Hello,

We supply teaching, hospital and research laboratories, and want a new hand-held piston pipette: single channel, adjustable from 200 to 1000 µL in 5 µL steps, used with disposable tips. We expect to sell 100,000 a year.

People use it for hours, gloved, in one hand. The part in the palm should be no more than 36 x 28 mm, the whole no longer than 260 mm without a tip, and no heavier than 100 g. The thumb should travel 20 mm at most, with up to 15 N to take up or deliver the dose and up to 35 N to expel the last drop. Throwing off the tip, untouched, should take under 30 N. The whole range should take no more than 20 turns, the set volume must show as figures while the pipette is held, and it must not drift.

It must meet ISO 8655-2, which allows 8 µL of systematic error. Our service staff must be able to trim the delivered volume without changing the reading.

It takes universal 1000 µL tips. Their seat is fixed: 6.8 mm across its end, widening 0.07 mm per mm for 13 mm. The tip's mouth is 7.4 mm, its collar 8.4 mm outside, and it sits 9 mm up. To reach into tubes, the last 60 mm of the pipette itself, without its tip, must stay under 13 mm across.

Users are rough. Allow 40 N on the plunger, with 10 N sideways, 40 N along the tip seat, and a 0.15 N m twist against either end of the range. The outside is wiped with 70 % ethanol. Whatever meets the sample's vapour must come off for cleaning and stand 121 °C steam for 20 minutes. This size is colour-coded blue.

The maker is a precision plastics moulder with hand assembly. Their tools can't take collapsing cores.

Regards

The designer's answer:

**Stroke, piston and thread**

Three targets meet in the piston: 1000 µL, at most 20 mm of thumb travel with the last drop included, and at most 20 turns for 800 µL. An 8 mm piston sweeps 50.3 mm² and needs 19.9 mm for the dose alone, so nothing is left for the blow-out. A 12 mm piston needs only 8.8 mm, but then the 8 µL of allowed error is 0.07 mm of piston position. I settle on 9.24 mm: 67.1 mm², a 15 mm stroke, and 0.12 mm for the same error. The swept volume is 67.06 x 15 = 1006 µL; the excess allows for the air cushion stretching under the liquid.

The setting is a screw that changes the piston's resting height. With a 0.75 mm pitch one turn is 50 µL, so ten clicks a turn give the 5 µL steps and the range takes 16 turns. A 0.5 mm pitch would take 24. An M6 x 0.75 stainless screw runs in a brass nut that slides on a rib in the handle but can't turn. At rest the return spring always loads the same flank of the thread, so its play doesn't reach the dose.

**Showing four figures inside 28 mm**

A scale on the nut would have to show 0.075 mm per step, which nobody can read. So I need a counter. Beside the spindle, 14.9 mm rings, an 8 mm spindle and two 2.3 mm walls already make 27.5 mm before any clearance, which uses up the palm's width. Round the spindle the rings take only their own 14.9 mm, so they go there, on a hub. The units ring is keyed to the spindle, which slides through it at each stroke. It reads 0 and 5 in turn and carries five times a turn. Three small pinions behind the rings pass the carries on, and lock each number ring between carries. A moulded spring with two bumps drops into ten shallow notches on the units ring and holds the setting.

**Two stops, and a trim that leaves the reading alone**

At rest the nut lands flat under a wall in the handle. Pressed down, a stainless washer under the knob meets the floor of an acetal sleeve: that is the first stop. A preloaded spring holds this sleeve up against a threaded calibration nut in the handle's top. Pressing harder moves the sleeve 2 mm until it lands on the wall, which blows out another 134 µL of air. Turning the calibration nut shifts the first stop alone, so the counter stands still. An O-ring round that nut brakes it, because the blow-out takes the spring's load off it.

Spring rates follow from G d⁴ / 8 D³ n with G = 70 GPa. The return spring (0.6 mm wire, 5.4 mm mean, 38 coils) has 0.19 N/mm and is compressed 32 mm at rest: 6.1 N, rising to 8.9 N at the first stop. The blow-out spring has 1.4 N/mm and 10.5 mm of preload, so it adds 14.7 N, and 17.5 N at the bottom.

**The slim end**

The piston and its seal stay up near the handle, and only the return spring, the piston's thin tail and an airway go down into the long cone. The ejector sleeve over it is 9.7 mm across at its end and 11.2 mm at its neck, 61 mm above the cone's end. The cone is glass-filled PPS, for the steam and for stiffness in walls that go down to just under 1 mm round the return spring.

The seal is an EPDM O-ring in silicone grease. Its room is (11.9 - 9.24) / 2 = 1.33 mm, an 11 % squeeze on the 1.5 mm cord. A polypropylene bush with a sloping nose, pushed by a 9 N spring, wedges it inward as it wears. The piston is PVDF, moulded with stock and then diamond-turned on its seal track. I ask for ±0.01 mm there, which is worth 2.2 µL at full volume.

The cone screws into the handle with an M17 x 1 thread and has a 13 mm hexagon below the mouth. With the ejector sleeve off, a spanner removes the whole lower section.

**Getting the mechanism into the handle**

The counter is 22 mm deep with its axle, and can't pass a 17 mm thread. Splitting the handle lengthwise would run a seam through both threads and the metering stop. Instead the handle is one ABS moulding with a trough open to the back. One slide forms the trough, unscrewing cores form the threads, and no collapsing core is needed. A back cover is welded on ultrasonically along two ridges. The ejector pusher runs in the space between them.

The pusher drives the sleeve straight onto the tip's collar. It travels 12 mm, of which 1.2 mm is free, so the tip moves 10.8 mm and clears its 9 mm seat.

**Processes**

At 100,000 a year nearly everything is injection moulded, with draft along the pull. I leave draft off where it would spoil a function, as on the land where the nut stops and on the hub under the rings. Rings and click spring are acetal, pinions and counter frame PA6, so they can run dry. The figures are printed on the rings after moulding. The screw is cold-headed with rolled threads, the two brass nuts are turned, the washer is stamped, and the four springs are coiled. I buy the O-rings and the 1.5 x 35 mm axle pin. The knob cap, the insert in the finger hook and both ejector pieces are blue polypropylene.

**Assembly**

1. Snap window and hook insert into the handle.
2. Stack rings, pinions and click spring on the frame, press the end block on, and lay the counter in from behind. The rings are preset, since they turn while the screw is run in.
3. Lay in the adjustment nut. Run spindle and screw up from below, then add the ejector spring and pusher, and weld the cover.
4. From above: blow-out spring, stop sleeve, calibration nut, washer, knob, lock nut, cap.
5. Fill the cone with its two springs, seal and piston, screw it in, and latch the ejector sleeve on.
6. Leak-test, and calibrate by weighing water.

**Check against the request**

- Range and steps: met. The thread overruns each end by 0.5 mm, about 33 µL, so both ends are reached wherever the threads start.
- Turns: met, 16. Thumb travel: met, 17 mm.
- Thumb force: 8.9 N of spring and about 2 N of seal drag make 11 N at the first stop, against 15 N. At the bottom 9.3 + 17.5 + 2 gives 29 N, against 35 N. Met by calculation; the drag is to be tested.
- Ejection: I estimate 22 N with friction of 0.15 between tip and cone. At 0.2 it comes to the 30 N limit, and the request is for less, so this stays open: the pusher needs some leverage over the tip's first 0.4 mm, where it still grips. To be tested with several makes of tip.
- ISO 8655-2: to be tested by weighing.
- Trim without changing the reading: met.
- Figures visible while held: not shown yet, and to be tested. A wide man's hand is about 95 mm across the knuckles. The arch of the finger hook is 150 mm above the handle's mouth and the window's upper end about 55 mm, which leaves 150 - 55 = 95 mm for the hand. The figures end about 1 mm lower still, which is all the room there is for a glove. A handle 34 mm shorter would leave 61 mm, and a wide hand would cover part of the window. Trials must show all four figures clear of a gloved hand; if they don't, counter and window must move down the handle.
- Drift: the thread's lead angle is only about 2.5°, so it locks itself, and the clicks hold it too. The holding torque is to be tested.
- Size: met. Length 256.6 of 260 mm; palm section 32.2 x 24 mm at its deepest, of 36 x 28 mm. Mass: about 94 of 100 g, to be confirmed by weighing.
- Tip seat: met, with 6.8 + 9 x 0.07 - 7.4 = 0.03 mm of press. Reach into tubes: met, 11.2 of 13 mm at most over the last 60.7 mm.
- 40 N on the plunger: met by calculation. The washer bears on 20 mm² of acetal, 2 MPa. With 10 N sideways the screw's weakest section, the 3.14 mm root of its M4 thread, sees 95 MPa if it gets no help from the clamped knob. Tightening to 0.2 N m adds about 30 MPa; the stainless yields at about 205 MPa.
- 40 N along the cone: met, 40 / 16 mm² = 2.5 MPa at its rounded end face, where the PPS bears over 100 MPa.
- Twist of 0.15 N m: 23 N on the nut's guide rib, about 18 MPa at its root, against about 40 MPa for ABS. But the root is drawn sharp, which can double the stress, so it needs a radius before this is shown. The cap's and knob's drive are to be tested.
- Steam: the lower section comes off and its materials are chosen for 121 °C; repeated cycles are to be tested, above all on the polypropylene bush. The ABS handle must stay out of the autoclave.
- Ethanol wiping: to be tested on the ABS and the polycarbonate window.
- Blue coding, and no collapsing cores: met.

Two more weak spots remain. Backlash adds up along the carries, so after a triple carry the thousands digit may stand up to an estimated 7° short of its 36° step; the play in teeth and pinion bores must come down until it reads clearly. And the handle's walls beside the window are 3.4 mm thick against 2.3 mm in front, so sink marks there need watching, and coring out if they appear.

design.py (build123d, millimetres) builds the pieces and their assembly, and ends with product, the parts list, where each made piece names the folder of its shop programs. Its other words: bodies: what moves as one, the first standing still; joins: how the copies of a body hold; joints: a tree, each at 0 in the pose drawn; holds_by: the pair that keeps a setting, or hand, or load; loose: taken away before the rest moves; stops: copies that meet at the end of a range; couples: gears, screws, belts and cables; followers: pushed along until they touch; springs: their two ends; order: each copy with the way it comes from, and how far; show: about six seconds of the product at work; stands: false if it is held, hung or bolted down; comes_out: pulls right out; pushed: stays until it is moved on; bends: pressed aside as the other moves; limbs: a latch, tab or flap that bends as part of its piece; yearly: how many are made in a year; spec: the ratings, loads, sizes and flows of such a product. Part 1 of 2:

FILE: design.py
"""Adjustable single-channel pipette, 200 to 1000 µL, set to 1000."""
from math import acos, cos, pi, radians, sin, tan

from build123d import *


# Pieces are drawn upright: Z up the piston's axis from the handle's mouth, X toward the hook, Y toward the window.
DRAFT = 0.6
LEAN = tan(radians(DRAFT))
PLAY = 0.2
ON_BASE = (Align.CENTER, Align.CENTER, Align.MIN)

# Metering
VOLUME_MAX, VOLUME_MIN, VOLUME_A_TURN, PLACES = 1000, 200, 50, 10
SCREW_D, PITCH, BLOW_OUT = 6, 0.75, 2  # M6 x 0.75
PISTON_D = 9.24  # sweeps 50.3 µL a turn, of which the air cushion takes about 0.3
OVERRUN = 0.5  # past each end of the range; over half a turn, so the threads may start at any angle
STROKE = VOLUME_MAX / VOLUME_A_TURN * PITCH
TURNS = (VOLUME_MAX - VOLUME_MIN) / VOLUME_A_TURN

# Handle and back cover, which are welded ultrasonically
FRONT_R, HALF, FACET = 12.5, 12, 3.5
SEAM_X, SEAM_HALF, SEAM_STEP = -10, 10, 0.15
SIDE_SLOPE = (HALF - SEAM_HALF) / (-SEAM_X - FACET)
TOP_Z, TOP_ANGLE, COVER_H, WALL = 153.5, 9, 134.5, 1.6
BACK_X, BACK_SLOPE, BACK_CROWN = -17.6, 0.017, 2.1
RELEASE_D, RELEASE_Z, GROOVE_W, GROOVE_DEEP = 3.2, 10, 1.5, 2.2
MOUTH_H, CONE_THREAD_D, CAL_THREAD_D, FINE_PITCH = 8, 17, 18, 1  # M17 x 1 and M18 x 1
BAY_Z, BAY_R, BAY_HALF, SHELF_T, SHELF_SLOT = 17, 10.2, 8.55, 1.8, 9.7
STOP_Z, STOP_T, TOP_BORE, CAL_THREAD_Z = 121, 2, 16.7, 136.5
BRAKE_Z, BRAKE_BORE, BRAKE_LEAD = 144.5, 18.15, 1.2  # plain bore over the top thread
BULGE_R = 10.6  # wall round the top thread
WELL_D, WELL_Z = 19, 152.5  # room for the cap at the second stop
GUIDE_W, GUIDE_X = 2.3, 5.4
LEDGE_Z, LEDGE_T, LEDGE_W, LEDGE_X = 121.4, 3.5, 4.6, -15.3
RIDGE_Y, RIDGE_W, RIDGE_H = 9.2, 0.5, 0.35  # energy director
TONGUE_T, TONGUE_IN, TONGUE_Y = 1.2, 1.2, 6.9
# Hook: underside X, Z; top X, Z; half width
HOOK = [(7, 140.5, 7, 155.8, 8.2), (10.5, 144, 10.5, 155.8, 8.2), (14, 147.1, 14, 156, 8.2), (17.5, 149.2, 18.2, 156.1, 8.1),
        (21.5, 150, 22.8, 155.6, 8), (26, 148.9, 28.4, 153.2, 7.7), (29.5, 146.4, 32.4, 148.8, 7.2),
        (31.2, 143.7, 34, 144.8, 6.3), (31.8, 142, 34.2, 142.6, 5), (32.1, 141.2, 34, 141.6, 3)]
HOOK_EDGE, HOOK_CROWN = 1.2, 1.5
EYELET_D, EYELET_X = 2.4, 21.3
BOSS_D, BOSS_Z, LAND_X, LAND_Z, CLIP_ROOM, CLIP_T, CLIP_W, SEAT_RIB_PITCH = 6, 153.3, 21.6, 151.8, 1.8, 0.8, 1.4, 13
POCKET_X, POCKET_L, POCKET_W, POCKET_R = 20.75, 18.5, 11, 4.5
POCKET_FLOOR = [(10.5, 148), (21.5, 152), (31, 148)]
INSERT_TOP, INSERT_T = [(10.5, 155.8), (19.5, 156.9), (31, 152)], 1.8
INSERT_UNDER = [(x, z - INSERT_T) for x, z in INSERT_TOP]
# Window
WINDOW_Z, WINDOW_L, WINDOW_W, BEVEL_W, BEVEL_END, BEVEL_DEEP = 43.25, 22.5, 6, 1.6, 1, 1
PANE_T, LEG_W, LEG_T, BARB, BARB_H = 1.2, 3.2, 1, 0.5, 0.6
PANE_L = WINDOW_L + 2 * LEG_T
WINDOW_CATCH = BAY_HALF + BEVEL_DEEP - HALF - PLAY / 2

# Counter. A ring from below: carry teeth, locking rim, face for the digits, gear or ticks
RING_Z, RING_PITCH, RING_R, FACE_W, TICK_W = 30.9, 6, 7.45, 2.4, 0.4
CARRY_W, LOCK_W, RING_GAP = 1.2, 1.1, 0.1  # 0.5 of end play in all; teeth and rim stay engaged with all of it in one gap
MODULE, THINNING = 0.7, 0.06
RING_GEAR, PINION = (20, -0.2, 6.1, RING_R + PLAY / 2), (8, 0.2, 2.1, 3.5)  # teeth, shift, root and tip radius
AXLE_D, AXLE_L, AXLE_BORE, PINION_BORE, BLOCK_T, EYE_R = 1.5, 35, 1.52, 1.6, 2, 2.2
AXLE_SEAT, AXLE_BOSS_D, AXLE_BOSS_H = 3.2, 3.6, 4  # blind seats; the longest pin has room, the shortest stays 2 deep in both
HUB_D, HUB_BORE, HUB_IN, THRUST_D, THRUST_H = 10.2, 8.3, 2.5, 12, 0.4
PILLAR_X, PILLAR_Y, PILLAR_D, PEG_D, PEG_PRESS = -6.9, 6.6, 2.8, 1.6, 0.04
STAR_R, STAR_W, STAR_STEP, CLICK_R, CLICK_DEEP, CLICK_PRELOAD = 6, 3.8, 0.9, 3, 0.3, 0.2
ARM_R, ARM_T, ARM_W, ARM_ROOT, BUMP_R, BUMP_ANGLE, FOOT_T = 6.25, 1.15, 3.6, 2.2, 0.9, 72, 1.6
PLACE, AXLE_X, PINION_ROOT = 360 / PLACES, -MODULE * (RING_GEAR[0] + PINION[0]) / 2, PINION[2]
CARRY_ANGLE = 180 + PLACE / 2
RING_H, FACE_TOP = RING_PITCH - RING_GAP, CARRY_W + LOCK_W + FACE_W
GEAR_W = RING_H - FACE_TOP
UNITS_Z = RING_Z + 3 * RING_PITCH
CLICK_Z = UNITS_Z + RING_H + STAR_STEP + PLAY
COUNTER_Z, COUNTER_TOP = RING_Z - RING_GAP - THRUST_H, UNITS_Z + RING_H + STAR_STEP + STAR_W + RING_GAP
SHELF_ZS = (COUNTER_Z - BLOCK_T - PLAY / 2 - SHELF_T, COUNTER_TOP + BLOCK_T + PLAY / 2)
TONGUE_ZS = (20, COUNTER_Z - BLOCK_T / 2, COUNTER_TOP + BLOCK_T / 2, 82, 116)

# Plunger
CAP_Z, CAP_R, CAP_H, CAP_DOME, CAP_EDGE, FACETS, KNOB_TURN = 170, 9.1, 6.8, 1.1, 1, 10, 11
STEM_D, HEAD_R, SKIRT_R = 10.4, 7.6, 6.3
HEAD_H, HEAD_T, STEM_WALL, KNOB_FLOOR = 5.6, 1.5, 1.1, 6.8
BEAD, BEAD_H, BEAD_LAND, BEAD_RAMP, BARB_W = 0.24, 1.4, 0.4, 0.5, 3
SPINDLE_Z, BARREL_D, BARREL_BORE = 29, 8, 4.8
KNURL_D, KNURL_L, KNURL_PRESS, SHOULDER_D, SHOULDER_H = 4.5, 8, 0.06, 6.6, 2
KEY_W, KEY_DEEP, KEYWAY_Z, KEY_FLARE, RELIEF_D, RELIEF_L = 1.6, 0.7, 50, 0.8, 5, 1.5
STUD_D, STUD_PITCH, STUD_L, STUD_NECK_D, DRIVE_AF, DRIVE_L = 4, 0.7, 14, 3.5, 4.4, 6.8  # M4 over a hexagon
LOCK_D, LOCK_H, LOCK_SLOT, WASHER_D, WASHER_T = 7.4, 5.5, 1, 9.8, 1.2
NUT_D, NUT_H, NECK_D, NECK_LEAD, EDGE_BREAK = 15, 5, 8, 0.5, 0.3
CAL_Z, CAL_H, CAL_THREAD_L, CAL_SLOT_W, CAL_SLOT_DEEP = 138.5, 13, 8, 2, 1.2
BRAKE_ID, BRAKE_ROOT, BRAKE_W, BRAKE_AT = 15.5, 15.7, 2, 9.8  # O-ring squeezed 16 %, fitted dry
CUP_D, CUP_WALL, CUP_FLOOR = 12.6, 1.05, 1.5
NUT_Z = STOP_Z - NUT_H
CUP_Z = STOP_Z + STOP_T + BLOW_OUT
WASHER_Z = CUP_Z + CUP_FLOOR + STROKE
KNOB_Z = WASHER_Z + WASHER_T
NUT_L = WASHER_Z - TURNS * PITCH - OVERRUN - NUT_Z
SCREW_Z = NUT_Z - OVERRUN - SHOULDER_H

# Lower section. The cone's end is the standard "tip cone 1000"
TIP_Z, TIP_D, TIP_TAPER, TIP_L, TIP_EDGE = -78.7, 6.8, 0.07, 13, 0.4
HEX_Z, HEX_AF, COLLAR_Z, COLLAR_D, CONE_TOP = -8, 13, 5, 19.4, 16  # the hexagon stands out of the handle for a spanner
CHAMBER_D, CHAMBER_BORE, CHAMBER_Z, THROAT_Z = 12.4, 9.9, -11, -17.5
SEAT_Z, SEAT_BORE, AIRWAY_D, WAIST_Z = -40, 6.3, 3.4, -53
# The O-ring is squeezed 11 % and runs in a film of silicone grease, as does the metering thread
ORING_ID, ORING_CORD, GLAND_Z, GLAND_D, GLAND_TOP = 9, 1.5, 8.7, 11.9, 11.5
BUSH_Z, BUSH_D, BUSH_T, NOSE_ANGLE, SPIGOT_D, SPIGOT_H = 11.8, 13.2, 1.5, 30, 11, 2
PISTON_Z, PISTON_BORE, PISTON_FLOOR, LEAD_IN = 7, 3.6, 2.5, 0.8
PISTON_NECK_D, PISTON_NECK_L, PISTON_TIP_D, TAIL_D, TAIL_L = 6, 2.8, 4.6, 4.3, 27
ORING_Z = GLAND_Z + ORING_CORD / 2

# Disposable tip, the standard "tip 1000". Seated, its collar is 0.03 tight on the cone
SOCKET_D, SOCKET_SEAT, RIM_D, RIM_H, PIPETTE_TIP_L = 7.4, 9, 8.4, 10, 76
NOZZLE_L, NOZZLE_BORE, NOZZLE_D, ORIFICE_D, TIP_WALL = 26, 5, 1.5, 0.8, 0.5
RIM_Z = TIP_Z + SOCKET_SEAT
WEDGE = SOCKET_SEAT - (SOCKET_D - TIP_D) / TIP_TAPER

# Ejector
SLEEVE_Z, SLEEVE_D, SLEEVE_BORE, SLEEVE_NECK_Z, SLEEVE_NECK_D = -68.5, 9.7, 8, -18, 11.2
BULB_Z, BULB_R, BULB_BACK, BULB_SPREAD, BULB_CORNER, BULB_WALL = -11, 8.6, 11.6, 0.3, 26, 1
FLANGE_Z = 0.3
FLANGE_LAND, FLANGE_LEAD, ROD_Z = 0.6, 0.8, 2
POST_X, POST_T, POST_W, LATCH_Z, LATCH, LATCH_L, LATCH_PLAY = -14, 1.6, 4, 14, 1.6, 4, 0.2
ROD_HALF, ROD_BACK_HALF, ROD_CROWN, ROD_WALL, ROD_EDGE, ROD_GAP = 6.5, 5.6, 1.2, 1.3, 1.2, 0.3
PAD_Z, PAD_T, PAD_END_X, PAD_HALF, PAD_END_HALF, PAD_R, PAD_EDGE, PAD_ANGLE = 146.5, 5.6, -26, 7.8, 6.5, 4, 1.1, 7
EJECT_SEAT_Z, EJECT_SPRING_X, RIB_T, PAD_SLOT = 149.5, -13.2, 1, 1.6
EJECT, EJECT_GAP = PAD_Z - COVER_H, SLEEVE_Z - RIM_Z

# Coil springs: wire, outside, active coils, free length, lower seat, upper seat
SPRINGS = {
    "Return spring": (0.6, 6, 38, 79, SEAT_Z, PISTON_Z),
    "Seal spring": (0.9, 13, 4, 24, BUSH_Z + BUSH_T, SHELF_ZS[0]),
    "Blow-out spring": (1.2, 16, 4, 24.5, STOP_Z + STOP_T, CAL_Z - CUP_FLOOR),
    "Ejector spring": (0.5, 4.8, 18, 31.5, LEDGE_Z + LEDGE_T, EJECT_SEAT_Z),
}


def polar(r, angle):
    return r * cos(radians(angle)), r * sin(radians(angle))


def outline(*points, plane=Plane.XZ):
    """A closed outline, by default in the plane through the axis and the hook."""
    with BuildSketch(plane) as sketch:
        with BuildLine():
            Polyline(*points, close=True)
        make_face()
    return sketch.sketch


def over_arc(points, top):
    """The side outline between an arc and a height above it."""
    with BuildSketch(Plane.XZ) as sketch:
        with BuildLine():
            ThreePointArc(*points)
            Polyline(points[2], (points[2][0], top), (points[0][0], top), points[0])
        make_face()
    return sketch.sketch


def back_x(z):
    return BACK_X - BACK_SLOPE * z


def grip_section(z, inset=0.0):
    """Handle and cover together: round front, two window facets, sloping sides, crowned back."""
    crease_x = back_x(z) + BACK_CROWN
    crease_y = SEAM_HALF + (crease_x - SEAM_X) * SIDE_SLOPE
    with BuildSketch(Plane.XY.offset(z)) as sketch:
        with BuildLine():
            ThreePointArc((FACET, -HALF), (FRONT_R, 0), (FACET, HALF))
            Polyline((FACET, HALF), (-FACET, HALF), (crease_x, crease_y))
            ThreePointArc((crease_x, crease_y), (back_x(z), 0), (crease_x, -crease_y))
            Polyline((crease_x, -crease_y), (-FACET, -HALF), (FACET, -HALF))
        make_face()
        if inset:
            offset(amount=-inset, kind=Kind.INTERSECTION)
    return sketch.sketch


def bay_section(z, inset=0.0, back=SEAM_X - 1):
    """The trough that holds the mechanism, open toward the back."""
    r, half = BAY_R - inset, BAY_HALF - inset
    corner_x = (r**2 - half**2) ** 0.5
    mouth = half + (corner_x - back) * LEAN
    with BuildSketch(Plane.XY.offset(z)) as sketch:
        with BuildLine():
            ThreePointArc((corner_x, -half), (r, 0), (corner_x, half))
            Polyline((corner_x, half), (back, mouth), (back, -mouth), (corner_x, -half))
        make_face()
    return sketch.sketch


def hook_section(x0, z0, x1, z1, half):
    across = Vector(x1 - x0, 0, z1 - z0)
    thick, crown = across.length, half * tan(radians(HOOK_CROWN))
    with BuildSketch(Plane((x0, 0, z0), across, across.cross(Vector(0, 1, 0)))) as sketch:
        Polygon((0, 0), (crown, -half), (thick - crown, -half), (thick, 0), (thick - crown, half), (crown, half), align=None)
        fillet([v for v in sketch.vertices() if abs(v.Y) > 1], min(HOOK_EDGE, thick / 3))
    return sketch.sketch


def pocket_section(z, inset=0.0):
    with BuildSketch(Plane.XY.offset(z)) as sketch:
        with Locations((POCKET_X, 0)):
            RectangleRounded(POCKET_L - 2 * inset, POCKET_W - 2 * inset, POCKET_R - inset)
    return sketch.sketch


def shelf_side(z, thick):
    """A cross wall from the side, thinning toward the back."""
    thin = (FRONT_R - SEAM_X) * LEAN
    return outline((FRONT_R, z), (FRONT_R, z + thick), (SEAM_X, z + thick - thin), (SEAM_X, z + thin))


def make_bay():
    """The room inside the handle, less its two cross walls and the nut's guide rib."""
    with BuildPart() as bay:
        extrude(bay_section(BAY_Z - 1), STOP_Z - BAY_Z + 2)
        # The ceiling is the upper metering stop: it has no draft where the nut lands
        land, back = -NUT_D / 2, SEAM_X - 1
        side = outline((FRONT_R, BAY_Z), (FRONT_R, STOP_Z), (land, STOP_Z),
                       (back, STOP_Z + (land - back) * LEAN), (back, BAY_Z - (FRONT_R - back) * LEAN))
        extrude(side, HALF, both=True, mode=Mode.INTERSECT)
        for z in SHELF_ZS:
            extrude(shelf_side(z, SHELF_T), HALF, both=True, mode=Mode.SUBTRACT)
        with BuildSketch(Plane.XY.offset(BAY_Z + 1)):
            r = SHELF_SLOT / 2
            Circle(r)
            Polygon((0, r), (back, r - back * LEAN), (back, back * LEAN - r), (0, -r), align=None)
        extrude(amount=NUT_Z - BAY_Z)
        root = GUIDE_W / 2 + (FRONT_R - GUIDE_X) * LEAN
        guide = outline((GUIDE_X, GUIDE_W / 2), (GUIDE_X, -GUIDE_W / 2), (FRONT_R, -root), (FRONT_R, root), plane=Plane.XY.offset(SHELF_ZS[1] + 1))
        extrude(guide, STOP_Z - SHELF_ZS[1], dir=(0, 0, 1), mode=Mode.SUBTRACT)
    return bay.part


def make_top_bore():
    floor, neck, lead = STOP_Z + STOP_T, NECK_D / 2 + PLAY, WELL_Z - BRAKE_LEAD
    with BuildPart() as bore:
        revolve(outline((0, STOP_Z - 1), (neck, STOP_Z - 1), (neck, floor), (TOP_BORE / 2, floor),
                        (TOP_BORE / 2 + (CAL_THREAD_Z - floor) * LEAN, CAL_THREAD_Z), (CAL_THREAD_D / 2, CAL_THREAD_Z),
                        (CAL_THREAD_D / 2, BRAKE_Z), (BRAKE_BORE / 2, BRAKE_Z), (BRAKE_BORE / 2 + (lead - BRAKE_Z) * LEAN, lead),
                        (WELL_D / 2, WELL_Z), (WELL_D / 2, CAP_Z), (0, CAP_Z)))
    return bore.part


def make_pocket():
    """The room under the hook insert, less two ribs that seat it and a boss with the slot for its clip."""
    low = POCKET_FLOOR[0][1] - 1
    with BuildPart() as pocket:
        loft([pocket_section(low), pocket_section(CAP_Z, (low - CAP_Z) * LEAN)])
        extrude(over_arc(POCKET_FLOOR, CAP_Z), HALF, both=True, mode=Mode.INTERSECT)
        with BuildPart(mode=Mode.SUBTRACT):
            with Locations((POCKET_X, 0, low)):
                with GridLocations(SEAT_RIB_PITCH, 0, 2, 1):
                    Box(RIB_T, 2 * POCKET_W, CAP_Z - low, align=ON_BASE)
            extrude(over_arc(INSERT_UNDER, CAP_Z), HALF, both=True, mode=Mode.SUBTRACT)
        with Locations((EYELET_X, 0, low)):
            Cylinder(BOSS_D / 2, BOSS_Z - low, align=ON_BASE, mode=Mode.SUBTRACT)
        with Locations((LAND_X - CLIP_ROOM / 2, 0, LAND_Z - BARB_H - 2 * PLAY)):
            Box(CLIP_ROOM, EYELET_D + PLAY, INSERT_T * 2, align=ON_BASE)
    return pocket.part


def make_mouth():
    with BuildPart() as mouth:
        loft([grip_section(0, WALL), grip_section(MOUTH_H, WALL + MOUTH_H * LEAN)])
        Cylinder(CONE_THREAD_D / 2, BAY_Z, align=ON_BASE)
    return mouth.part


TOP_PLANE = Plane.XY.offset(TOP_Z).rotated((0, -TOP_ANGLE, 0))
WINDOW_PLANE = Plane((0, HALF - BEVEL_DEEP, WINDOW_Z), x_dir=(0, 0, 1), z_dir=(0, 1, 0))


def make_handle():
    with BuildPart() as handle:
        extrude(grip_section(0), CAP_Z)
        split(bisect_by=Plane.YZ.offset(SEAM_X))
        with Locations((0, 0, STOP_Z + PLAY)):
            Cylinder(BULGE_R, CAP_Z - STOP_Z, align=ON_BASE)
        loft([hook_section(*row) for row in HOOK])
        split(bisect_by=TOP_PLANE, keep=Keep.BOTTOM)
        add([make_mouth(), make_bay(), make_top_bore(), make_pocket()], mode=Mode.SUBTRACT)
        # The insert's clip catches in the end of this hole
        with Locations((EYELET_X, 0, CAL_Z)):
            Cylinder(EYELET_D / 2, LAND_Z - CAL_Z, align=ON_BASE, mode=Mode.SUBTRACT)
        # Two grooves core out the rear corners
        with Locations((SEAM_X, 0, MOUTH_H + WALL)):
            with GridLocations(0, 2 * BAY_HALF - GROOVE_W, 1, 2):
                Box(2 * GROOVE_DEEP, GROOVE_W, TOP_Z, align=ON_BASE, mode=Mode.SUBTRACT)
        # Ledge: the ejector spring stands on it, and the pusher stops under it
        with BuildSketch(Plane.YZ.offset(SEAM_X)):
            with Locations((0, LEDGE_Z + LEDGE_T / 2)):
                Rectangle(LEDGE_W, LEDGE_T)
        extrude(amount=LEDGE_X - SEAM_X, taper=DRAFT)
        # Window: a bevel, the pane's seat, and the opening with a notch for each leg
        with BuildSketch(WINDOW_PLANE):
            Rectangle(PANE_L, WINDOW_W)
        with BuildSketch(WINDOW_PLANE.offset(BEVEL_DEEP)):
            Rectangle(PANE_L + 2 * BEVEL_END, WINDOW_W + 2 * BEVEL_W)
        loft(mode=Mode.SUBTRACT)
        with Locations(WINDOW_PLANE):
            Box(PANE_L, WINDOW_W, 2 * PANE_T, mode=Mode.SUBTRACT)
            Box(WINDOW_L, WINDOW_W, HALF / 2, mode=Mode.SUBTRACT)
            Box(PANE_L, LEG_W + 2 * PLAY, HALF / 2, mode=Mode.SUBTRACT)
    return handle.part


def make_back_cover():
    with BuildPart() as cover:
        loft([grip_section(z, SEAM_STEP) for z in (0, COVER_H)])
        with BuildPart(mode=Mode.SUBTRACT):
            loft([grip_section(z, WALL) for z in (0, COVER_H)])
        end = back_x(COVER_H) - 1
        thin = (SEAM_X - end) * LEAN
        extrude(outline((SEAM_X, 0), (SEAM_X, COVER_H), (end, COVER_H - thin), (end, thin)), HALF, both=True, mode=Mode.INTERSECT)
        # A ridge along each seam face melts in the weld, until the faces meet
        ridge = outline((SEAM_X, RIDGE_Y - RIDGE_W / 2), (SEAM_X + RIDGE_H, RIDGE_Y), (SEAM_X, RIDGE_Y + RIDGE_W / 2), plane=Plane.XY.offset(WALL))
        mirror(extrude(ridge, COVER_H - 2 * WALL, dir=(0, 0, 1)), Plane.XZ)
        # Tongues locate it in the handle; the second and third pairs hold the counter down
        for z in TONGUE_ZS:
            tongue = outline((SEAM_X + TONGUE_IN, TONGUE_Y), (SEAM_X + TONGUE_IN, BAY_HALF), (SEAM_X - 1, BAY_HALF),
                             (SEAM_X - 5, TONGUE_Y + PLAY), (SEAM_X - 5, TONGUE_Y - PLAY / 2), plane=Plane.XY.offset(z))
            mirror(extrude(tongue, TONGUE_T / 2, both=True), Plane.XZ)
        # A pin through this hole frees the ejector sleeve
        with Locations(Plane.YZ.offset(BACK_X)):
            with Locations((0, RELEASE_Z)):
                Cylinder(RELEASE_D / 2, 4 * WALL, mode=Mode.SUBTRACT)
    return cover.part


def make_hook_insert():
    with BuildPart() as insert:
        extrude(over_arc(INSERT_UNDER, CAP_Z), HALF, both=True)
        extrude(over_arc(INSERT_TOP, CAP_Z), HALF, both=True, mode=Mode.SUBTRACT)
        extrude(pocket_section(CAL_Z, PLAY / 4), CAP_Z - CAL_Z, mode=Mode.INTERSECT)
        face, catch, root = LAND_X - PLAY / 4, LAND_Z - PLAY, INSERT_TOP[1][1] - INSERT_T / 2
        clip = outline((face, root), (face, catch), (face + BARB, catch), (face, catch - BARB_H), (face - CLIP_T, catch - BARB_H), (face - CLIP_T, root))
        extrude(clip, CLIP_W / 2, both=True)
    return insert.part


def make_window():
    """Its face is at z = 0; it bows as the two barbs pass the wall."""
    end, catch = PANE_L / 2 - PLAY / 4, WINDOW_CATCH
    with BuildPart() as window:
        with Locations((0, 0, -PANE_T)):
            Box(2 * end, WINDOW_W - PLAY, PANE_T, align=ON_BASE)
        leg = outline((end, -PANE_T), (end, catch), (end + BARB, catch), (end, catch - BARB_H),
                      (end - LEG_T, catch - BARB_H), (end - LEG_T, -PANE_T))
        mirror(extrude(leg, LEG_W / 2, both=True), Plane.YZ)
    return window.part


def tooth(teeth, shift, root, tip):
    """One 20 degree involute tooth along X; each flank is radial to the base circle, then an arc through three of its points."""
    pressure = radians(20)
    base = MODULE * teeth / 2 * cos(pressure)

    def flank(r, side):
        roll = acos(min(base / r, 1))
        half = (pi / 2 + 2 * shift * tan(pressure) - THINNING / MODULE) / teeth + tan(pressure) - pressure - tan(roll) + roll
        return r * cos(half), side * r * sin(half)

    with BuildSketch() as sketch:
        with BuildLine():
            for side in (1, -1):
                ThreePointArc(*(flank(r, side) for r in (base, (2 * base + tip) / 3, tip)))
            ThreePointArc(flank(tip, 1), (tip, 0), flank(tip, -1))
            Polyline(flank(base, 1), flank(root - PLAY, 1), flank(root - PLAY, -1), flank(base, -1))
        make_face()
    return sketch.sketch


def toothed(gear, count, start=0):
    """A gear's root circle with so many of its teeth, evenly spaced."""
    with BuildSketch() as sketch:
        Circle(gear[2])
        with PolarLocations(0, count, start):
            add(tooth(*gear))
    return sketch.sketch


def make_drum(carries, height):
    """What all four rings share: for each carry a pair of teeth, under a notch in the locking rim."""
    with BuildSketch() as gaps:
        Circle(RING_R + PLAY / 4)
        for side in (1, -1):
            add(toothed(RING_GEAR, carries, CARRY_ANGLE + side * 180 / RING_GEAR[0]), mode=Mode.SUBTRACT)
    with BuildPart() as drum:
        Cylinder(RING_R, height, align=ON_BASE)
        extrude(gaps.sketch, CARRY_W, mode=Mode.SUBTRACT)
        extrude(gaps.faces().sort_by(SortBy.AREA)[:carries], CARRY_W + LOCK_W, mode=Mode.SUBTRACT)
    return drum.part


def make_number_ring():
    with BuildPart() as ring:
        add(make_drum(1, FACE_TOP))
        with BuildSketch(Plane.XY.offset(FACE_TOP)):
            add(toothed(RING_GEAR, RING_GEAR[0], 180 / RING_GEAR[0]))
            Circle(RING_R, mode=Mode.INTERSECT)
        extrude(amount=GEAR_W)
        Hole((HUB_D + PLAY) / 2)
    return ring.part


def make_units_ring():
    """Reads 0 and 5 in turn, so it carries five times a turn. It runs on the end of the frame's hub."""
    with BuildPart() as ring:
        add(make_drum(PLACES // 2, RING_H))
        with Locations((0, 0, RING_H)):
            with PolarLocations(RING_R, PLACES, 90):
                Box(TICK_W, TICK_W, 2 * GEAR_W, mode=Mode.SUBTRACT)
            Cylinder(ARM_R + ARM_T / 2, STAR_STEP, align=ON_BASE)
        # The click's notches are wide and shallow, so that a bump rides out of them either way
        with BuildSketch(Plane.XY.offset(RING_H + STAR_STEP)):
            Circle(STAR_R)
            with PolarLocations(STAR_R - CLICK_DEEP + CLICK_R, PLACES):
                Circle(CLICK_R, mode=Mode.SUBTRACT)
        extrude(amount=STAR_W)
        with BuildSketch():
            Circle((BARREL_D + PLAY) / 2)
            with PolarLocations(BARREL_D / 2, 2, 90 + KNOB_TURN):
                Rectangle(2 * KEY_DEEP - PLAY, KEY_W, mode=Mode.SUBTRACT)
        extrude(amount=2 * RING_PITCH, mode=Mode.SUBTRACT)
        Cylinder((HUB_D + PLAY) / 2, HUB_IN + 2 * PLAY, align=ON_BASE, mode=Mode.SUBTRACT)
    return ring.part


def make_carry_pinion():
    """Meshes with one ring's gear and the next one's carry teeth. Every second tooth is long and rides on the locking rim."""
    short, teeth = GEAR_W + CARRY_W - RING_GAP, PINION[0]
    with BuildPart() as pinion:
        extrude(toothed(PINION, teeth), short)
        extrude(toothed(PINION, teeth // 2, 360 / teeth), short + LOCK_W - RING_GAP)
        Cylinder(PINION_ROOT, RING_PITCH - PLAY, align=ON_BASE)
        Hole(PINION_BORE / 2)
    return pinion.part


def block_section():
    with BuildSketch() as sketch:
        add(bay_section(0, PLAY / 2, SEAM_X + TONGUE_IN + PLAY))
        with Locations((AXLE_X, 0)):
            Circle(EYE_R)
    return sketch.sketch


def make_counter_frame():
    """A plate with its upper face at z = 0, a hub for the rings, and two pillars that set their end play."""
    hub, span = UNITS_Z + HUB_IN - COUNTER_Z, COUNTER_TOP - COUNTER_Z
    with BuildPart() as frame:
        extrude(block_section(), -BLOCK_T)
        Cylinder(THRUST_D / 2, THRUST_H, align=ON_BASE)
        Cylinder(HUB_D / 2, hub, align=ON_BASE)
        chamfer(frame.edges().sort_by(Axis.Z)[-1], EDGE_BREAK)
        # The bore guides the spindle, and its funnel leads spindle and piston in
        revolve(outline((0, -BLOCK_T), (HUB_D / 2, -BLOCK_T), (HUB_BORE / 2 + hub * LEAN, 0), (HUB_BORE / 2, hub), (0, hub)), mode=Mode.SUBTRACT)
        with Locations((PILLAR_X, PILLAR_Y), (PILLAR_X, -PILLAR_Y)):
            Cone(PILLAR_D / 2, PILLAR_D / 2 - span * LEAN, span, align=ON_BASE)
            Cylinder(PEG_D / 2, span + BLOCK_T - PLAY, align=ON_BASE)
        chamfer(frame.edges().group_by(Axis.Z)[-1], PLAY)
        with Locations((AXLE_X, 0)):
            Cylinder(AXLE_BOSS_D / 2, AXLE_BOSS_H, align=(Align.CENTER, Align.CENTER, Align.MAX))
            Hole(AXLE_BORE / 2, AXLE_SEAT)
    return frame.part


def make_end_block():
    """Pressed on the frame's pegs."""
    with BuildPart() as block:
        extrude(block_section(), BLOCK_T)
        Hole(BARREL_D / 2 + PLAY)
        chamfer(block.edges().filter_by(GeomType.CIRCLE).filter_by(lambda e: e.is_closed).sort_by(Axis.Z)[0], EDGE_BREAK)
        with Locations((AXLE_X, 0)):
            Cylinder(AXLE_BOSS_D / 2, AXLE_BOSS_H, align=ON_BASE)
            Cylinder(AXLE_BORE / 2, AXLE_SEAT, align=ON_BASE, mode=Mode.SUBTRACT)
        with Locations((PILLAR_X, PILLAR_Y), (PILLAR_X, -PILLAR_Y)):
            Hole((PEG_D - PEG_PRESS) / 2)
    return block.part


def make_click_spring():
    """Two curved arms, each with a bump that lies in a notch of the units ring. Its foot bears on the frame's pillars."""
    open_angle = BUMP_ANGLE - 8
    with BuildPart() as spring:
        with BuildSketch():
            Circle(ARM_R + ARM_T)
            with Locations((AXLE_X, 0)):
                SlotCenterToCenter(EYE_R, 2 * (AXLE_D / 2 + ARM_T))
                Rectangle(FOOT_T, 2 * PILLAR_Y + PEG_D, align=(Align.MIN, Align.CENTER))
            Circle(ARM_R, mode=Mode.SUBTRACT)
            Polygon((0, 0), polar(2 * BAY_R, -open_angle), polar(2 * BAY_R, open_angle), align=None, mode=Mode.SUBTRACT)
            with Locations(*(polar(STAR_R - CLICK_DEEP - CLICK_PRELOAD + BUMP_R, side * BUMP_ANGLE) for side in (1, -1))):
                Circle(BUMP_R)
            with Locations((AXLE_X, 0)):
                Circle((AXLE_D + PLAY / 2) / 2, mode=Mode.SUBTRACT)
        extrude(amount=ARM_W)
    return spring.part


def make_spindle():
    """Turns the units ring and pushes the piston. The return spring keeps it against the screw's shoulder."""
    r, top, seat = BARREL_D / 2, SCREW_Z - SPINDLE_Z, (KNURL_D - KNURL_PRESS) / 2
    socket, deep, seat_z = (PISTON_NECK_D + PLAY) / 2, PISTON_NECK_L + PLAY, top - KNURL_L - 2 * PLAY
    half, start, flare = (KEY_W + PLAY) / 2, KEYWAY_Z - SPINDLE_Z, top - 2 * KEY_FLARE
    with BuildPart() as spindle:
        revolve(outline((socket + EDGE_BREAK, 0), (r, 0), (r, flare), (r - LEAD_IN / 2, top), (seat, top), (seat, seat_z),
                        (BARREL_BORE / 2 - (seat_z - deep) * LEAN, seat_z), (BARREL_BORE / 2, deep), (socket, deep), (socket, LEAD_IN)))
        # Two keyways, flared where the ring's keys come in
        keyway = outline((half, start), (half, flare), (half + KEY_FLARE, top), (-half - KEY_FLARE, top), (-half, flare), (-half, start),
                         plane=Plane.XZ.offset(r))
        cut = extrude(keyway, KEY_DEEP, both=True, mode=Mode.SUBTRACT)
        mirror(cut, Plane.XZ, mode=Mode.SUBTRACT)
    return spindle.part


def make_volume_screw():
    """From below: knurled end, shoulder at z = 0, metering thread, hexagon for washer and knob, stud."""
    top, relief = WASHER_Z - SCREW_Z, SHOULDER_H + RELIEF_L
    stud = top + DRIVE_L + STUD_PITCH
    with BuildPart() as screw:
        revolve(outline((0, -KNURL_L), (KNURL_D / 2, -KNURL_L), (KNURL_D / 2, 0), (SHOULDER_D / 2, 0), (SHOULDER_D / 2, SHOULDER_H),
                        (RELIEF_D / 2, SHOULDER_H), (RELIEF_D / 2, relief), (SCREW_D / 2, relief), (SCREW_D / 2, top),
                        (STUD_NECK_D / 2, top), (STUD_NECK_D / 2, stud), (STUD_D / 2, stud), (STUD_D / 2, top + STUD_L), (0, top + STUD_L)))
        ends = screw.edges().filter_by(GeomType.CIRCLE).sort_by(Axis.Z)
        chamfer([ends[0], ends[-1]], EDGE_BREAK)
        with BuildSketch(Plane.XY.offset(top)):
            RegularPolygon(DRIVE_AF / 2, 6, major_radius=False)
        extrude(amount=DRIVE_L)
    return screw.part


def make_adjustment_nut():
    with BuildPart() as nut:
        Cylinder(NUT_D / 2, NUT_H, align=ON_BASE)
        Cylinder(NECK_D / 2, NUT_L, align=ON_BASE)
        chamfer(nut.edges().filter_by(GeomType.CIRCLE).group_by(Axis.Z)[1].sort_by(SortBy.RADIUS)[-1], EDGE_BREAK)
        chamfer(nut.edges().sort_by(Axis.Z)[-1], NECK_LEAD)
        Hole(SCREW_D / 2)
        with BuildSketch():
            SlotCenterPoint((NUT_D / 2, 0), (GUIDE_X, 0), GUIDE_W + PLAY)
        extrude(amount=NUT_H, mode=Mode.SUBTRACT)
    return nut.part


def make_lock_nut():
    with BuildPart() as nut:
        Cylinder(LOCK_D / 2, LOCK_H, align=ON_BASE)
        chamfer(nut.edges().sort_by(Axis.Z)[-1], EDGE_BREAK)
        Hole(STUD_D / 2)
        with Locations((0, 0, LOCK_H)):
            Box(2 * LOCK_D, LOCK_SLOT, 2 * LOCK_SLOT, mode=Mode.SUBTRACT)
    return nut.part


def make_stop_washer():
    """Seats on the end of the metering thread and carries the knob. Its underside is the first stop."""
    with BuildPart() as washer:
        with BuildSketch():
            Circle(WASHER_D / 2)
            RegularPolygon((DRIVE_AF + PLAY / 2) / 2, 6, major_radius=False, mode=Mode.SUBTRACT)
        extrude(amount=WASHER_T)
    return washer.part


def make_head(gap=0.0):
    """The knob's head, or with a gap the room for it in the cap: ten flats that drive."""
    with BuildPart() as head:
        with BuildSketch():
            RegularPolygon(HEAD_R + gap, FACETS)
        extrude(amount=BEAD_H)
        extrude(head.faces().sort_by(Axis.Z)[-1], HEAD_H - BEAD_H, taper=DRAFT)
        chamfer(head.edges().group_by(Axis.Z)[-1], EDGE_BREAK)
    return head.part


def make_bead(gap=0.0):
    """A ring that stands out of the head's flats, with a ramp on both sides, so that a pinch pulls the cap off."""
    flat, top = HEAD_R * cos(pi / FACETS) + gap, BEAD_H + BEAD_LAND
    with BuildPart() as bead:
        revolve(outline((SKIRT_R, BEAD_H - BEAD_RAMP), (flat - PLAY / 4, BEAD_H - BEAD_RAMP), (flat + BEAD, BEAD_H), (flat + BEAD, top),
                        (flat - PLAY / 2, top + 2 * BEAD_RAMP), (SKIRT_R, top + 2 * BEAD_RAMP)))
    return bead.part


def make_knob():
    head = CAP_Z - KNOB_Z
    top, foot = head + HEAD_H, STEM_D / 2 - head * LEAN
    with BuildPart() as knob:
        with Locations((0, 0, head)):
            # Two barbs, on opposite flats, are left of the bead
            add(make_bead())
            Box(2 * CAP_R, BARB_W, HEAD_H, rotation=(0, 0, 180 / FACETS), align=ON_BASE, mode=Mode.INTERSECT)
            add(make_head())
            Cone(SKIRT_R, SKIRT_R - HEAD_H * LEAN, HEAD_H - HEAD_T, align=ON_BASE, mode=Mode.SUBTRACT)
        Cone(foot, foot + top * LEAN, top, align=ON_BASE)
        with Locations((0, 0, KNOB_FLOOR)):
            Cone(foot - STEM_WALL, foot - STEM_WALL + top * LEAN, top, align=ON_BASE, mode=Mode.SUBTRACT)
        with BuildSketch():
            RegularPolygon((DRIVE_AF + PLAY / 2) / 2, 6, major_radius=False)
        extrude(amount=KNOB_FLOOR, mode=Mode.SUBTRACT)
    return knob.part


def make_knob_cap():
    with BuildPart() as cap:
        with BuildSketch():
            RegularPolygon(CAP_R, FACETS)
        extrude(amount=CAP_H + CAP_DOME, taper=DRAFT)
        with BuildSketch(Plane.XZ) as crown:
            with BuildLine():
                Polyline((0, CAP_H + CAP_DOME), (0, 0), (CAP_R + PLAY, 0), (CAP_R + PLAY, CAP_H - CAP_EDGE), (CAP_R - CAP_EDGE, CAP_H))
                TangentArc((0, CAP_H + CAP_DOME), (CAP_R - CAP_EDGE, CAP_H), tangent=(1, 0))
            make_face()
            fillet(crown.vertices().sort_by(Axis.Y)[-2], 2 * CAP_EDGE)
        revolve(mode=Mode.INTERSECT)
        add([make_head(PLAY / 10), make_bead(PLAY / 10)], mode=Mode.SUBTRACT)
    return cap.part


def make_stop_sleeve():
    top, r, hole = CAL_Z - CUP_Z, CUP_D / 2, NECK_D / 2 + PLAY
    flange = TOP_BORE / 2
    with BuildPart() as sleeve:
        revolve(outline((hole, 0), (r, 0), (r + top * LEAN, top - CUP_FLOOR), (flange, top - CUP_FLOOR), (flange, top),
                        (r - CUP_WALL + top * LEAN, top), (r - CUP_WALL, CUP_FLOOR), (hole, CUP_FLOOR)))
    return sleeve.part


def make_calibration_nut():
    """The brake ring in its groove holds the setting, also while the blow-out lifts the stop sleeve off."""
    r, bore, low = CAL_THREAD_D / 2, (STEM_D + PLAY) / 2, BRAKE_AT - BRAKE_W / 2
    with BuildPart() as nut:
        revolve(outline((bore + CAL_H * LEAN, 0), (r, 0), (r, low), (BRAKE_ROOT / 2, low), (BRAKE_ROOT / 2, low + BRAKE_W),
                        (r, low + BRAKE_W), (r, CAL_H), (bore, CAL_H)))
        with Locations((0, 0, CAL_H)):
            Box(CAL_SLOT_W, 2 * CAL_THREAD_D, 2 * CAL_SLOT_DEEP, mode=Mode.SUBTRACT)
    return nut.part


def make_tip_cone():
    taper_top, taper_r = TIP_Z + TIP_L, (TIP_D + TIP_TAPER * TIP_L) / 2
    hex_h, bush_bore = COLLAR_Z - HEX_Z, BUSH_D / 2 + PLAY
    with BuildPart() as cone:
        # The hexagon's lower end is coned, so that the ejector sleeve rides over it
        with BuildSketch(Plane.XY.offset(COLLAR_Z)):
            RegularPolygon(HEX_AF / 2, 6, major_radius=False)
        extrude(amount=-hex_h, taper=DRAFT)
        with Locations((0, 0, HEX_Z)):
            Cone(CHAMBER_D / 2, CHAMBER_D / 2 + hex_h / 2, hex_h, align=ON_BASE, mode=Mode.INTERSECT)
        revolve(outline((0, TIP_Z), (TIP_D / 2, TIP_Z), (taper_r, taper_top), (taper_r + (THROAT_Z - taper_top) * LEAN, THROAT_Z),
                        (CHAMBER_D / 2, CHAMBER_Z), (CHAMBER_D / 2 + (COLLAR_Z - CHAMBER_Z) * LEAN, COLLAR_Z),
                        (COLLAR_D / 2, COLLAR_Z), (COLLAR_D / 2, MOUTH_H), (CONE_THREAD_D / 2, MOUTH_H),
                        (CONE_THREAD_D / 2, CONE_TOP), (0, CONE_TOP)))
        fillet(cone.edges().sort_by(Axis.Z)[0], TIP_EDGE)
        # Airway, spring seat, piston chamber, O-ring gland and the bush's recess
        revolve(outline((0, TIP_Z), (AIRWAY_D / 2 + (WAIST_Z - TIP_Z) * LEAN, TIP_Z), (AIRWAY_D / 2, WAIST_Z),
                        (AIRWAY_D / 2 + (SEAT_Z - WAIST_Z) * LEAN, SEAT_Z), (SEAT_BORE / 2, SEAT_Z),
                        (SEAT_BORE / 2 + (THROAT_Z - SEAT_Z) * LEAN, THROAT_Z + 1),
                        (CHAMBER_BORE / 2 - (GLAND_Z - CHAMBER_Z) * LEAN, CHAMBER_Z), (CHAMBER_BORE / 2, GLAND_Z),
                        (GLAND_D / 2, GLAND_Z), (GLAND_D / 2, GLAND_TOP), (bush_bore, GLAND_TOP),
                        (bush_bore + (CONE_TOP - GLAND_TOP) * LEAN, CONE_TOP), (0, CONE_TOP)), mode=Mode.SUBTRACT)
    return cone.part


def make_pipette_tip():
    """The collar's top face, on which the ejector pushes, is at z = 0. Its socket has the cone's taper."""
    shoulder, throat = ((SOCKET_D - TIP_TAPER * deep) / 2 for deep in (RIM_H, TIP_L))
    end, knee = -PIPETTE_TIP_L, NOZZLE_L - PIPETTE_TIP_L
    with BuildPart() as tip:
        revolve(outline((SOCKET_D / 2, 0), (RIM_D / 2, 0), (RIM_D / 2, -RIM_H), (shoulder + TIP_WALL, -RIM_H),
                        (NOZZLE_BORE / 2 + TIP_WALL, knee), (NOZZLE_D / 2, end), (ORIFICE_D / 2, end), (NOZZLE_BORE / 2, knee), (throat, -TIP_L)))
    return tip.part


def make_piston(stock=0.0):
    """Its shoulder is at z = 0. The neck is coned, so that it finds the spindle's socket. The moulding has stock on the seal track."""
    r, neck, top = PISTON_D / 2 + stock, PISTON_NECK_D / 2, SPINDLE_Z - PISTON_Z
    end = top + PISTON_NECK_L
    with BuildPart() as piston:
        revolve(outline((0, -TAIL_L), (TAIL_D / 2 - LEAD_IN, -TAIL_L), (TAIL_D / 2, 2 * LEAD_IN - TAIL_L), (TAIL_D / 2, 0),
                        (PISTON_D / 2 - LEAD_IN / 2, 0), (r, LEAD_IN + 2 * stock), (r, top - EDGE_BREAK - stock),
                        (PISTON_D / 2 - EDGE_BREAK, top), (neck, top), (neck, top + PISTON_NECK_L / 2), (PISTON_TIP_D / 2, end),
                        (PISTON_BORE / 2, end), (PISTON_BORE / 2 - end * LEAN, PISTON_FLOOR), (0, PISTON_FLOOR)))
    return piston.part


def make_seal_bush():
    """Its flange stands clear of the cone; its sloping nose rests on the O-ring and wedges it inward as it wears."""
    bore, nose, top, slope = (PISTON_D + PLAY) / 2, (GLAND_D - PLAY) / 2, BUSH_T + SPIGOT_H, radians(NOSE_ANGLE)
    over_ring = ORING_Z + ORING_CORD / 2 / cos(slope) - BUSH_Z
    inner, outer = (over_ring + ((ORING_ID + ORING_CORD) / 2 - r) * tan(slope) for r in (bore, nose))
    with BuildPart() as bush:
        revolve(outline((bore, inner), (nose, outer), (nose - outer * LEAN, 0), (BUSH_D / 2 - BUSH_T * LEAN, 0), (BUSH_D / 2, BUSH_T),
                        (SPIGOT_D / 2, BUSH_T), (SPIGOT_D / 2 - SPIGOT_H * LEAN, top), (bore + (top - inner) * LEAN, top)))
    return bush.part


def bulb_section(z, r, back):
    """Round in front, drawn out toward the pusher; a circle where back equals r."""
    reach = back - r
    side, corner = polar(r, 90), polar(back - reach / 20, 180 - BULB_CORNER)
    waist = Vector(polar(r, 135 - BULB_CORNER / 2)) if not reach else (Vector(side) + Vector(corner)) / 2 * 1.09
    flip = lambda p: (Vector(p).X, -Vector(p).Y)
    with BuildSketch(Plane.XY.offset(z)) as sketch:
        with BuildLine():
            ThreePointArc(flip(side), (r, 0), side)
            ThreePointArc(side, waist, corner)
            ThreePointArc(corner, (-back, 0), flip(corner))
            ThreePointArc(flip(corner), flip(waist), flip(side))
        make_face()
    return sketch.sketch


def make_sleeve_body(wall=0.0):
    """The sleeve's outside, or with a wall the room within."""
    end_r = (SLEEVE_BORE if wall else SLEEVE_D) / 2
    neck_r = end_r + (SLEEVE_NECK_Z - SLEEVE_Z) * LEAN if wall else SLEEVE_NECK_D / 2
    rows = [(SLEEVE_NECK_Z, neck_r, neck_r), (BULB_Z + wall / 4, BULB_R - wall, BULB_BACK - wall),
            (ROD_Z, BULB_R + BULB_SPREAD - wall, BULB_BACK + BULB_SPREAD - wall)]
    with BuildPart() as body:
        loft([bulb_section(*row) for row in rows], ruled=True)
        with Locations((0, 0, SLEEVE_Z)):
            Cone(end_r, neck_r, SLEEVE_NECK_Z - SLEEVE_Z, align=ON_BASE)
    return body.part


def make_ejector_sleeve():
    with BuildPart() as sleeve:
        add(make_sleeve_body())
        fillet(sleeve.edges().sort_by(Axis.Z)[0], EDGE_BREAK)
        # The flange tapers toward its top, which leads it back into the handle's mouth
        rim = grip_section(FLANGE_Z + FLANGE_LAND, WALL + ROD_GAP)
        extrude(rim, -FLANGE_LAND)
        loft([rim, grip_section(ROD_Z, WALL + ROD_GAP + FLANGE_LEAD)])
        add(make_sleeve_body(BULB_WALL), mode=Mode.SUBTRACT)
        # Latch for the pusher, over a notch through which the mould forms its barb
        with Locations((POST_X, 0, FLANGE_Z)):
            Box(POST_W, POST_W, ROD_Z, align=(Align.MAX, Align.CENTER, Align.MIN), mode=Mode.SUBTRACT)
        top, lean = LATCH_Z + LATCH_L, LATCH_Z * LEAN
        peak = POST_X + POST_T - 3 * lean
        post = outline((POST_X + POST_T, ROD_Z), (peak, top), (peak - 2 * PLAY, top),
                       (POST_X - LATCH, LATCH_Z + 2 * PLAY), (POST_X - LATCH, LATCH_Z), (POST_X - lean, LATCH_Z), (POST_X, ROD_Z))
        with BuildPart():
            extrude(post, POST_W / 2, both=True)
            front = outline((-POST_W / 2, ROD_Z), (POST_W / 2, ROD_Z), (POST_W / 2 - top * LEAN, top), (top * LEAN - POST_W / 2, top), plane=Plane.YZ)
            extrude(front, -BACK_X, both=True, mode=Mode.INTERSECT)
    return sleeve.part


def rod_section(z, wall=0.0):
    """The pusher's outside, or with a wall its channel: flat front, sloping sides, crowned back."""
    front, half = SEAM_X - ROD_GAP, ROD_HALF - wall
    apex = back_x(z) + WALL + ROD_GAP + PLAY / 2 + wall
    corner_x, corner_y = apex + ROD_CROWN - wall / 3, ROD_BACK_HALF - wall
    with BuildSketch(Plane.XY.offset(z)) as sketch:
        with BuildLine():
            ThreePointArc((corner_x, corner_y), (apex, 0), (corner_x, -corner_y))
            Polyline((corner_x, -corner_y), (front, -half), (front, half), (corner_x, corner_y))
        make_face()
        fillet(sketch.vertices().group_by(Axis.X)[0], ROD_EDGE - wall / 2)
    return sketch.sketch

def make_ejector_pusher():
    front = SEAM_X - ROD_GAP
    with BuildPart() as pusher:
        # Thumb pad
        with BuildSketch(Plane.XY.offset(PAD_Z)) as plan:
            Polygon((front, PAD_HALF), (PAD_END_X, PAD_END_HALF), (PAD_END_X, -PAD_END_HALF), (front, -PAD_HALF), align=None)
            fillet(plan.vertices().group_by(Axis.X)[0], PAD_R)
        extrude(amount=PAD_T)
        reach = front - PAD_END_X
        side = outline((front, PAD_Z), (front, PAD_Z + PAD_T), (PAD_END_X - 1, PAD_Z + PAD_T - (reach + 1) * tan(radians(PAD_ANGLE))),
                       (PAD_END_X - 1, PAD_Z + (reach + 1) * LEAN))
        extrude(side, HALF, both=True, mode=Mode.INTERSECT)
        fillet([e for e in pusher.edges() if e.center().X < front - 1 and abs(e.tangent_at().Z) < 0.5], PAD_EDGE)
        # Channel, with two ribs that guide the spring, and a cross wall that stops under the handle's ledge
        loft([rod_section(z) for z in (ROD_Z, PAD_Z + 1)])
        with BuildPart(mode=Mode.SUBTRACT):
            loft([rod_section(z, ROD_WALL) for z in (0, EJECT_SEAT_Z)])
            with BuildSketch(Plane.YZ.offset(front)):
                with Locations((0, (STOP_Z + PAD_Z + PAD_T) / 2)):
                    with GridLocations(LEDGE_W + 4 * PLAY + RIB_T, 0, 2, 1):
                        Rectangle(RIB_T, PAD_Z + PAD_T - STOP_Z)
                with Locations((0, LEDGE_Z - ROD_WALL / 2)):
                    Rectangle(2 * ROD_HALF, ROD_WALL)
            extrude(amount=-ROD_HALF, taper=-DRAFT, mode=Mode.SUBTRACT)
        with BuildSketch(Plane.YZ.offset(front)):
            with Locations((0, EJECT_SEAT_Z)):
                Rectangle(2 * (ROD_BACK_HALF - ROD_WALL), PAD_SLOT, align=(Align.CENTER, Align.MAX))
        extrude(amount=PAD_END_X + PAD_R + 1 - front, taper=DRAFT, mode=Mode.SUBTRACT)
        with Locations((0, 0, COVER_H / 2)):
            Cylinder(BULGE_R + ROD_GAP, COVER_H, align=ON_BASE, mode=Mode.SUBTRACT)
        # For the sleeve's latch: a lead-in, a hole for the pin that frees it, and a window for its barb
        lead = outline((POST_X - ROD_WALL, ROD_Z), (POST_X, ROD_Z), (POST_X, ROD_Z + 2 * ROD_WALL))
        extrude(lead, POST_W / 2 + PLAY, both=True, mode=Mode.SUBTRACT)
        with Locations(Plane.YZ.offset(BACK_X)):
            with Locations((0, RELEASE_Z)):
                Cylinder(RELEASE_D / 2, 2 * POST_W, mode=Mode.SUBTRACT)
        with Locations((BACK_X, 0, LATCH_Z - LATCH_PLAY)):
            Box(2 * POST_W, POST_W + 2 * PLAY, LATCH_L, align=ON_BASE, mode=Mode.SUBTRACT)
    return pusher.part


def make_spring(name):
    wire, outer, _, _, low, high = SPRINGS[name]
    with BuildPart() as spring:
        Cylinder(outer / 2, high - low, align=ON_BASE)
        Hole(outer / 2 - wire)
    return spring.part


def make_o_ring(bore):
    with BuildPart() as ring:
        Torus((bore + ORING_CORD) / 2, ORING_CORD / 2)
    return ring.part


def make_axle():
    with BuildPart() as axle:
        Cylinder(AXLE_D / 2, AXLE_L, align=ON_BASE)
        chamfer(axle.edges().filter_by(GeomType.CIRCLE), AXLE_D / 10)
    return axle.part


LYING = Location(Plane((0, 0, HALF), x_dir=(0, 1, 0), z_dir=(1, 0, 0)))


def at(z, x=0, turn=0):
    return LYING * Location((x, 0, z), (0, 0, turn))


def point(z, x=0, y=0):
    return [z, x, HALF + y]


if __name__ == "__main__":
    number_ring, pinion = make_number_ring(), make_carry_pinion()
    assembly = Compound(children=[
        at(0) * make_handle(),  # Handle-1
        at(0) * make_back_cover(),  # Back cover-1
        at(0) * make_hook_insert(),  # Hook insert-1
        LYING * WINDOW_PLANE.location * make_window(),  # Window-1
        at(COUNTER_Z) * make_counter_frame(),  # Counter frame-1
        at(COUNTER_TOP) * make_end_block(),  # End block-1
        at(COUNTER_Z - AXLE_SEAT, AXLE_X) * make_axle(),  # Pinion axle-1
        at(UNITS_Z) * make_units_ring(),  # Units ring-1
        *[at(UNITS_Z - k * RING_PITCH, turn=digit * PLACE) * number_ring for k, digit in ((1, 0), (2, 0), (3, 1))],  # Number ring
        *[at(UNITS_Z - k * RING_PITCH - GEAR_W, AXLE_X) * pinion for k in range(3)],  # Carry pinion
        at(CLICK_Z) * make_click_spring(),  # Click spring-1
        at(NUT_Z) * make_adjustment_nut(),  # Adjustment nut-1
        at(SPINDLE_Z, turn=KNOB_TURN) * make_spindle(),  # Spindle-1
        at(SCREW_Z, turn=KNOB_TURN) * make_volume_screw(),  # Volume screw-1
        at(STOP_Z + STOP_T) * make_spring("Blow-out spring"),  # Blow-out spring-1
        at(CUP_Z) * make_stop_sleeve(),  # Stop sleeve-1
        at(CAL_Z) * make_calibration_nut(),  # Calibration nut-1
        at(CAL_Z + BRAKE_AT) * make_o_ring(BRAKE_ID),  # Brake ring-1
        at(WASHER_Z, turn=KNOB_TURN) * make_stop_washer(),  # Stop washer-1
        at(KNOB_Z, turn=KNOB_TURN) * make_knob(),  # Knob-1
        at(KNOB_Z + KNOB_FLOOR) * make_lock_nut(),  # Lock nut-1
        at(CAP_Z, turn=KNOB_TURN) * make_knob_cap(),  # Knob cap-1
        at(0) * make_tip_cone(),  # Tip cone-1
        at(SEAT_Z) * make_spring("Return spring"),  # Return spring-1
        at(ORING_Z) * make_o_ring(ORING_ID),  # O-ring-1
        at(BUSH_Z) * make_seal_bush(),  # Seal bush-1
        at(BUSH_Z + BUSH_T) * make_spring("Seal spring"),  # Seal spring-1
        at(PISTON_Z) * make_piston(),  # Piston-1
        at(LEDGE_Z + LEDGE_T, EJECT_SPRING_X) * make_spring("Ejector spring"),  # Ejector spring-1
        at(0) * make_ejector_pusher(),  # Ejector pusher-1
        at(0) * make_ejector_sleeve(),  # Ejector sleeve-1
        at(RIM_Z) * make_pipette_tip(),  # Pipette tip-1
    ])

WHITE, BLUE, BLACK = "#f1f0ed plastic", "#5f93c9 plastic", "black plastic"
POM, WIRE, PPS = "acetal (POM)", "stainless steel 304", "PPS-GF40"
UP, DOWN, BEHIND = [1, 0, 0], [-1, 0, 0], [0, -1, 0]
DIAL = [-OVERRUN / PITCH * 360, (TURNS + OVERRUN / PITCH) * 360]
TRIM = [(CAL_Z - WELL_Z) / FINE_PITCH * 360, BLOW_OUT / FINE_PITCH * 360]


def thread(male, d, pitch, low, high):
    return {"male": male, "d": d, "pitch": pitch, "from": [0, 0, low], "to": [0, 0, high]}
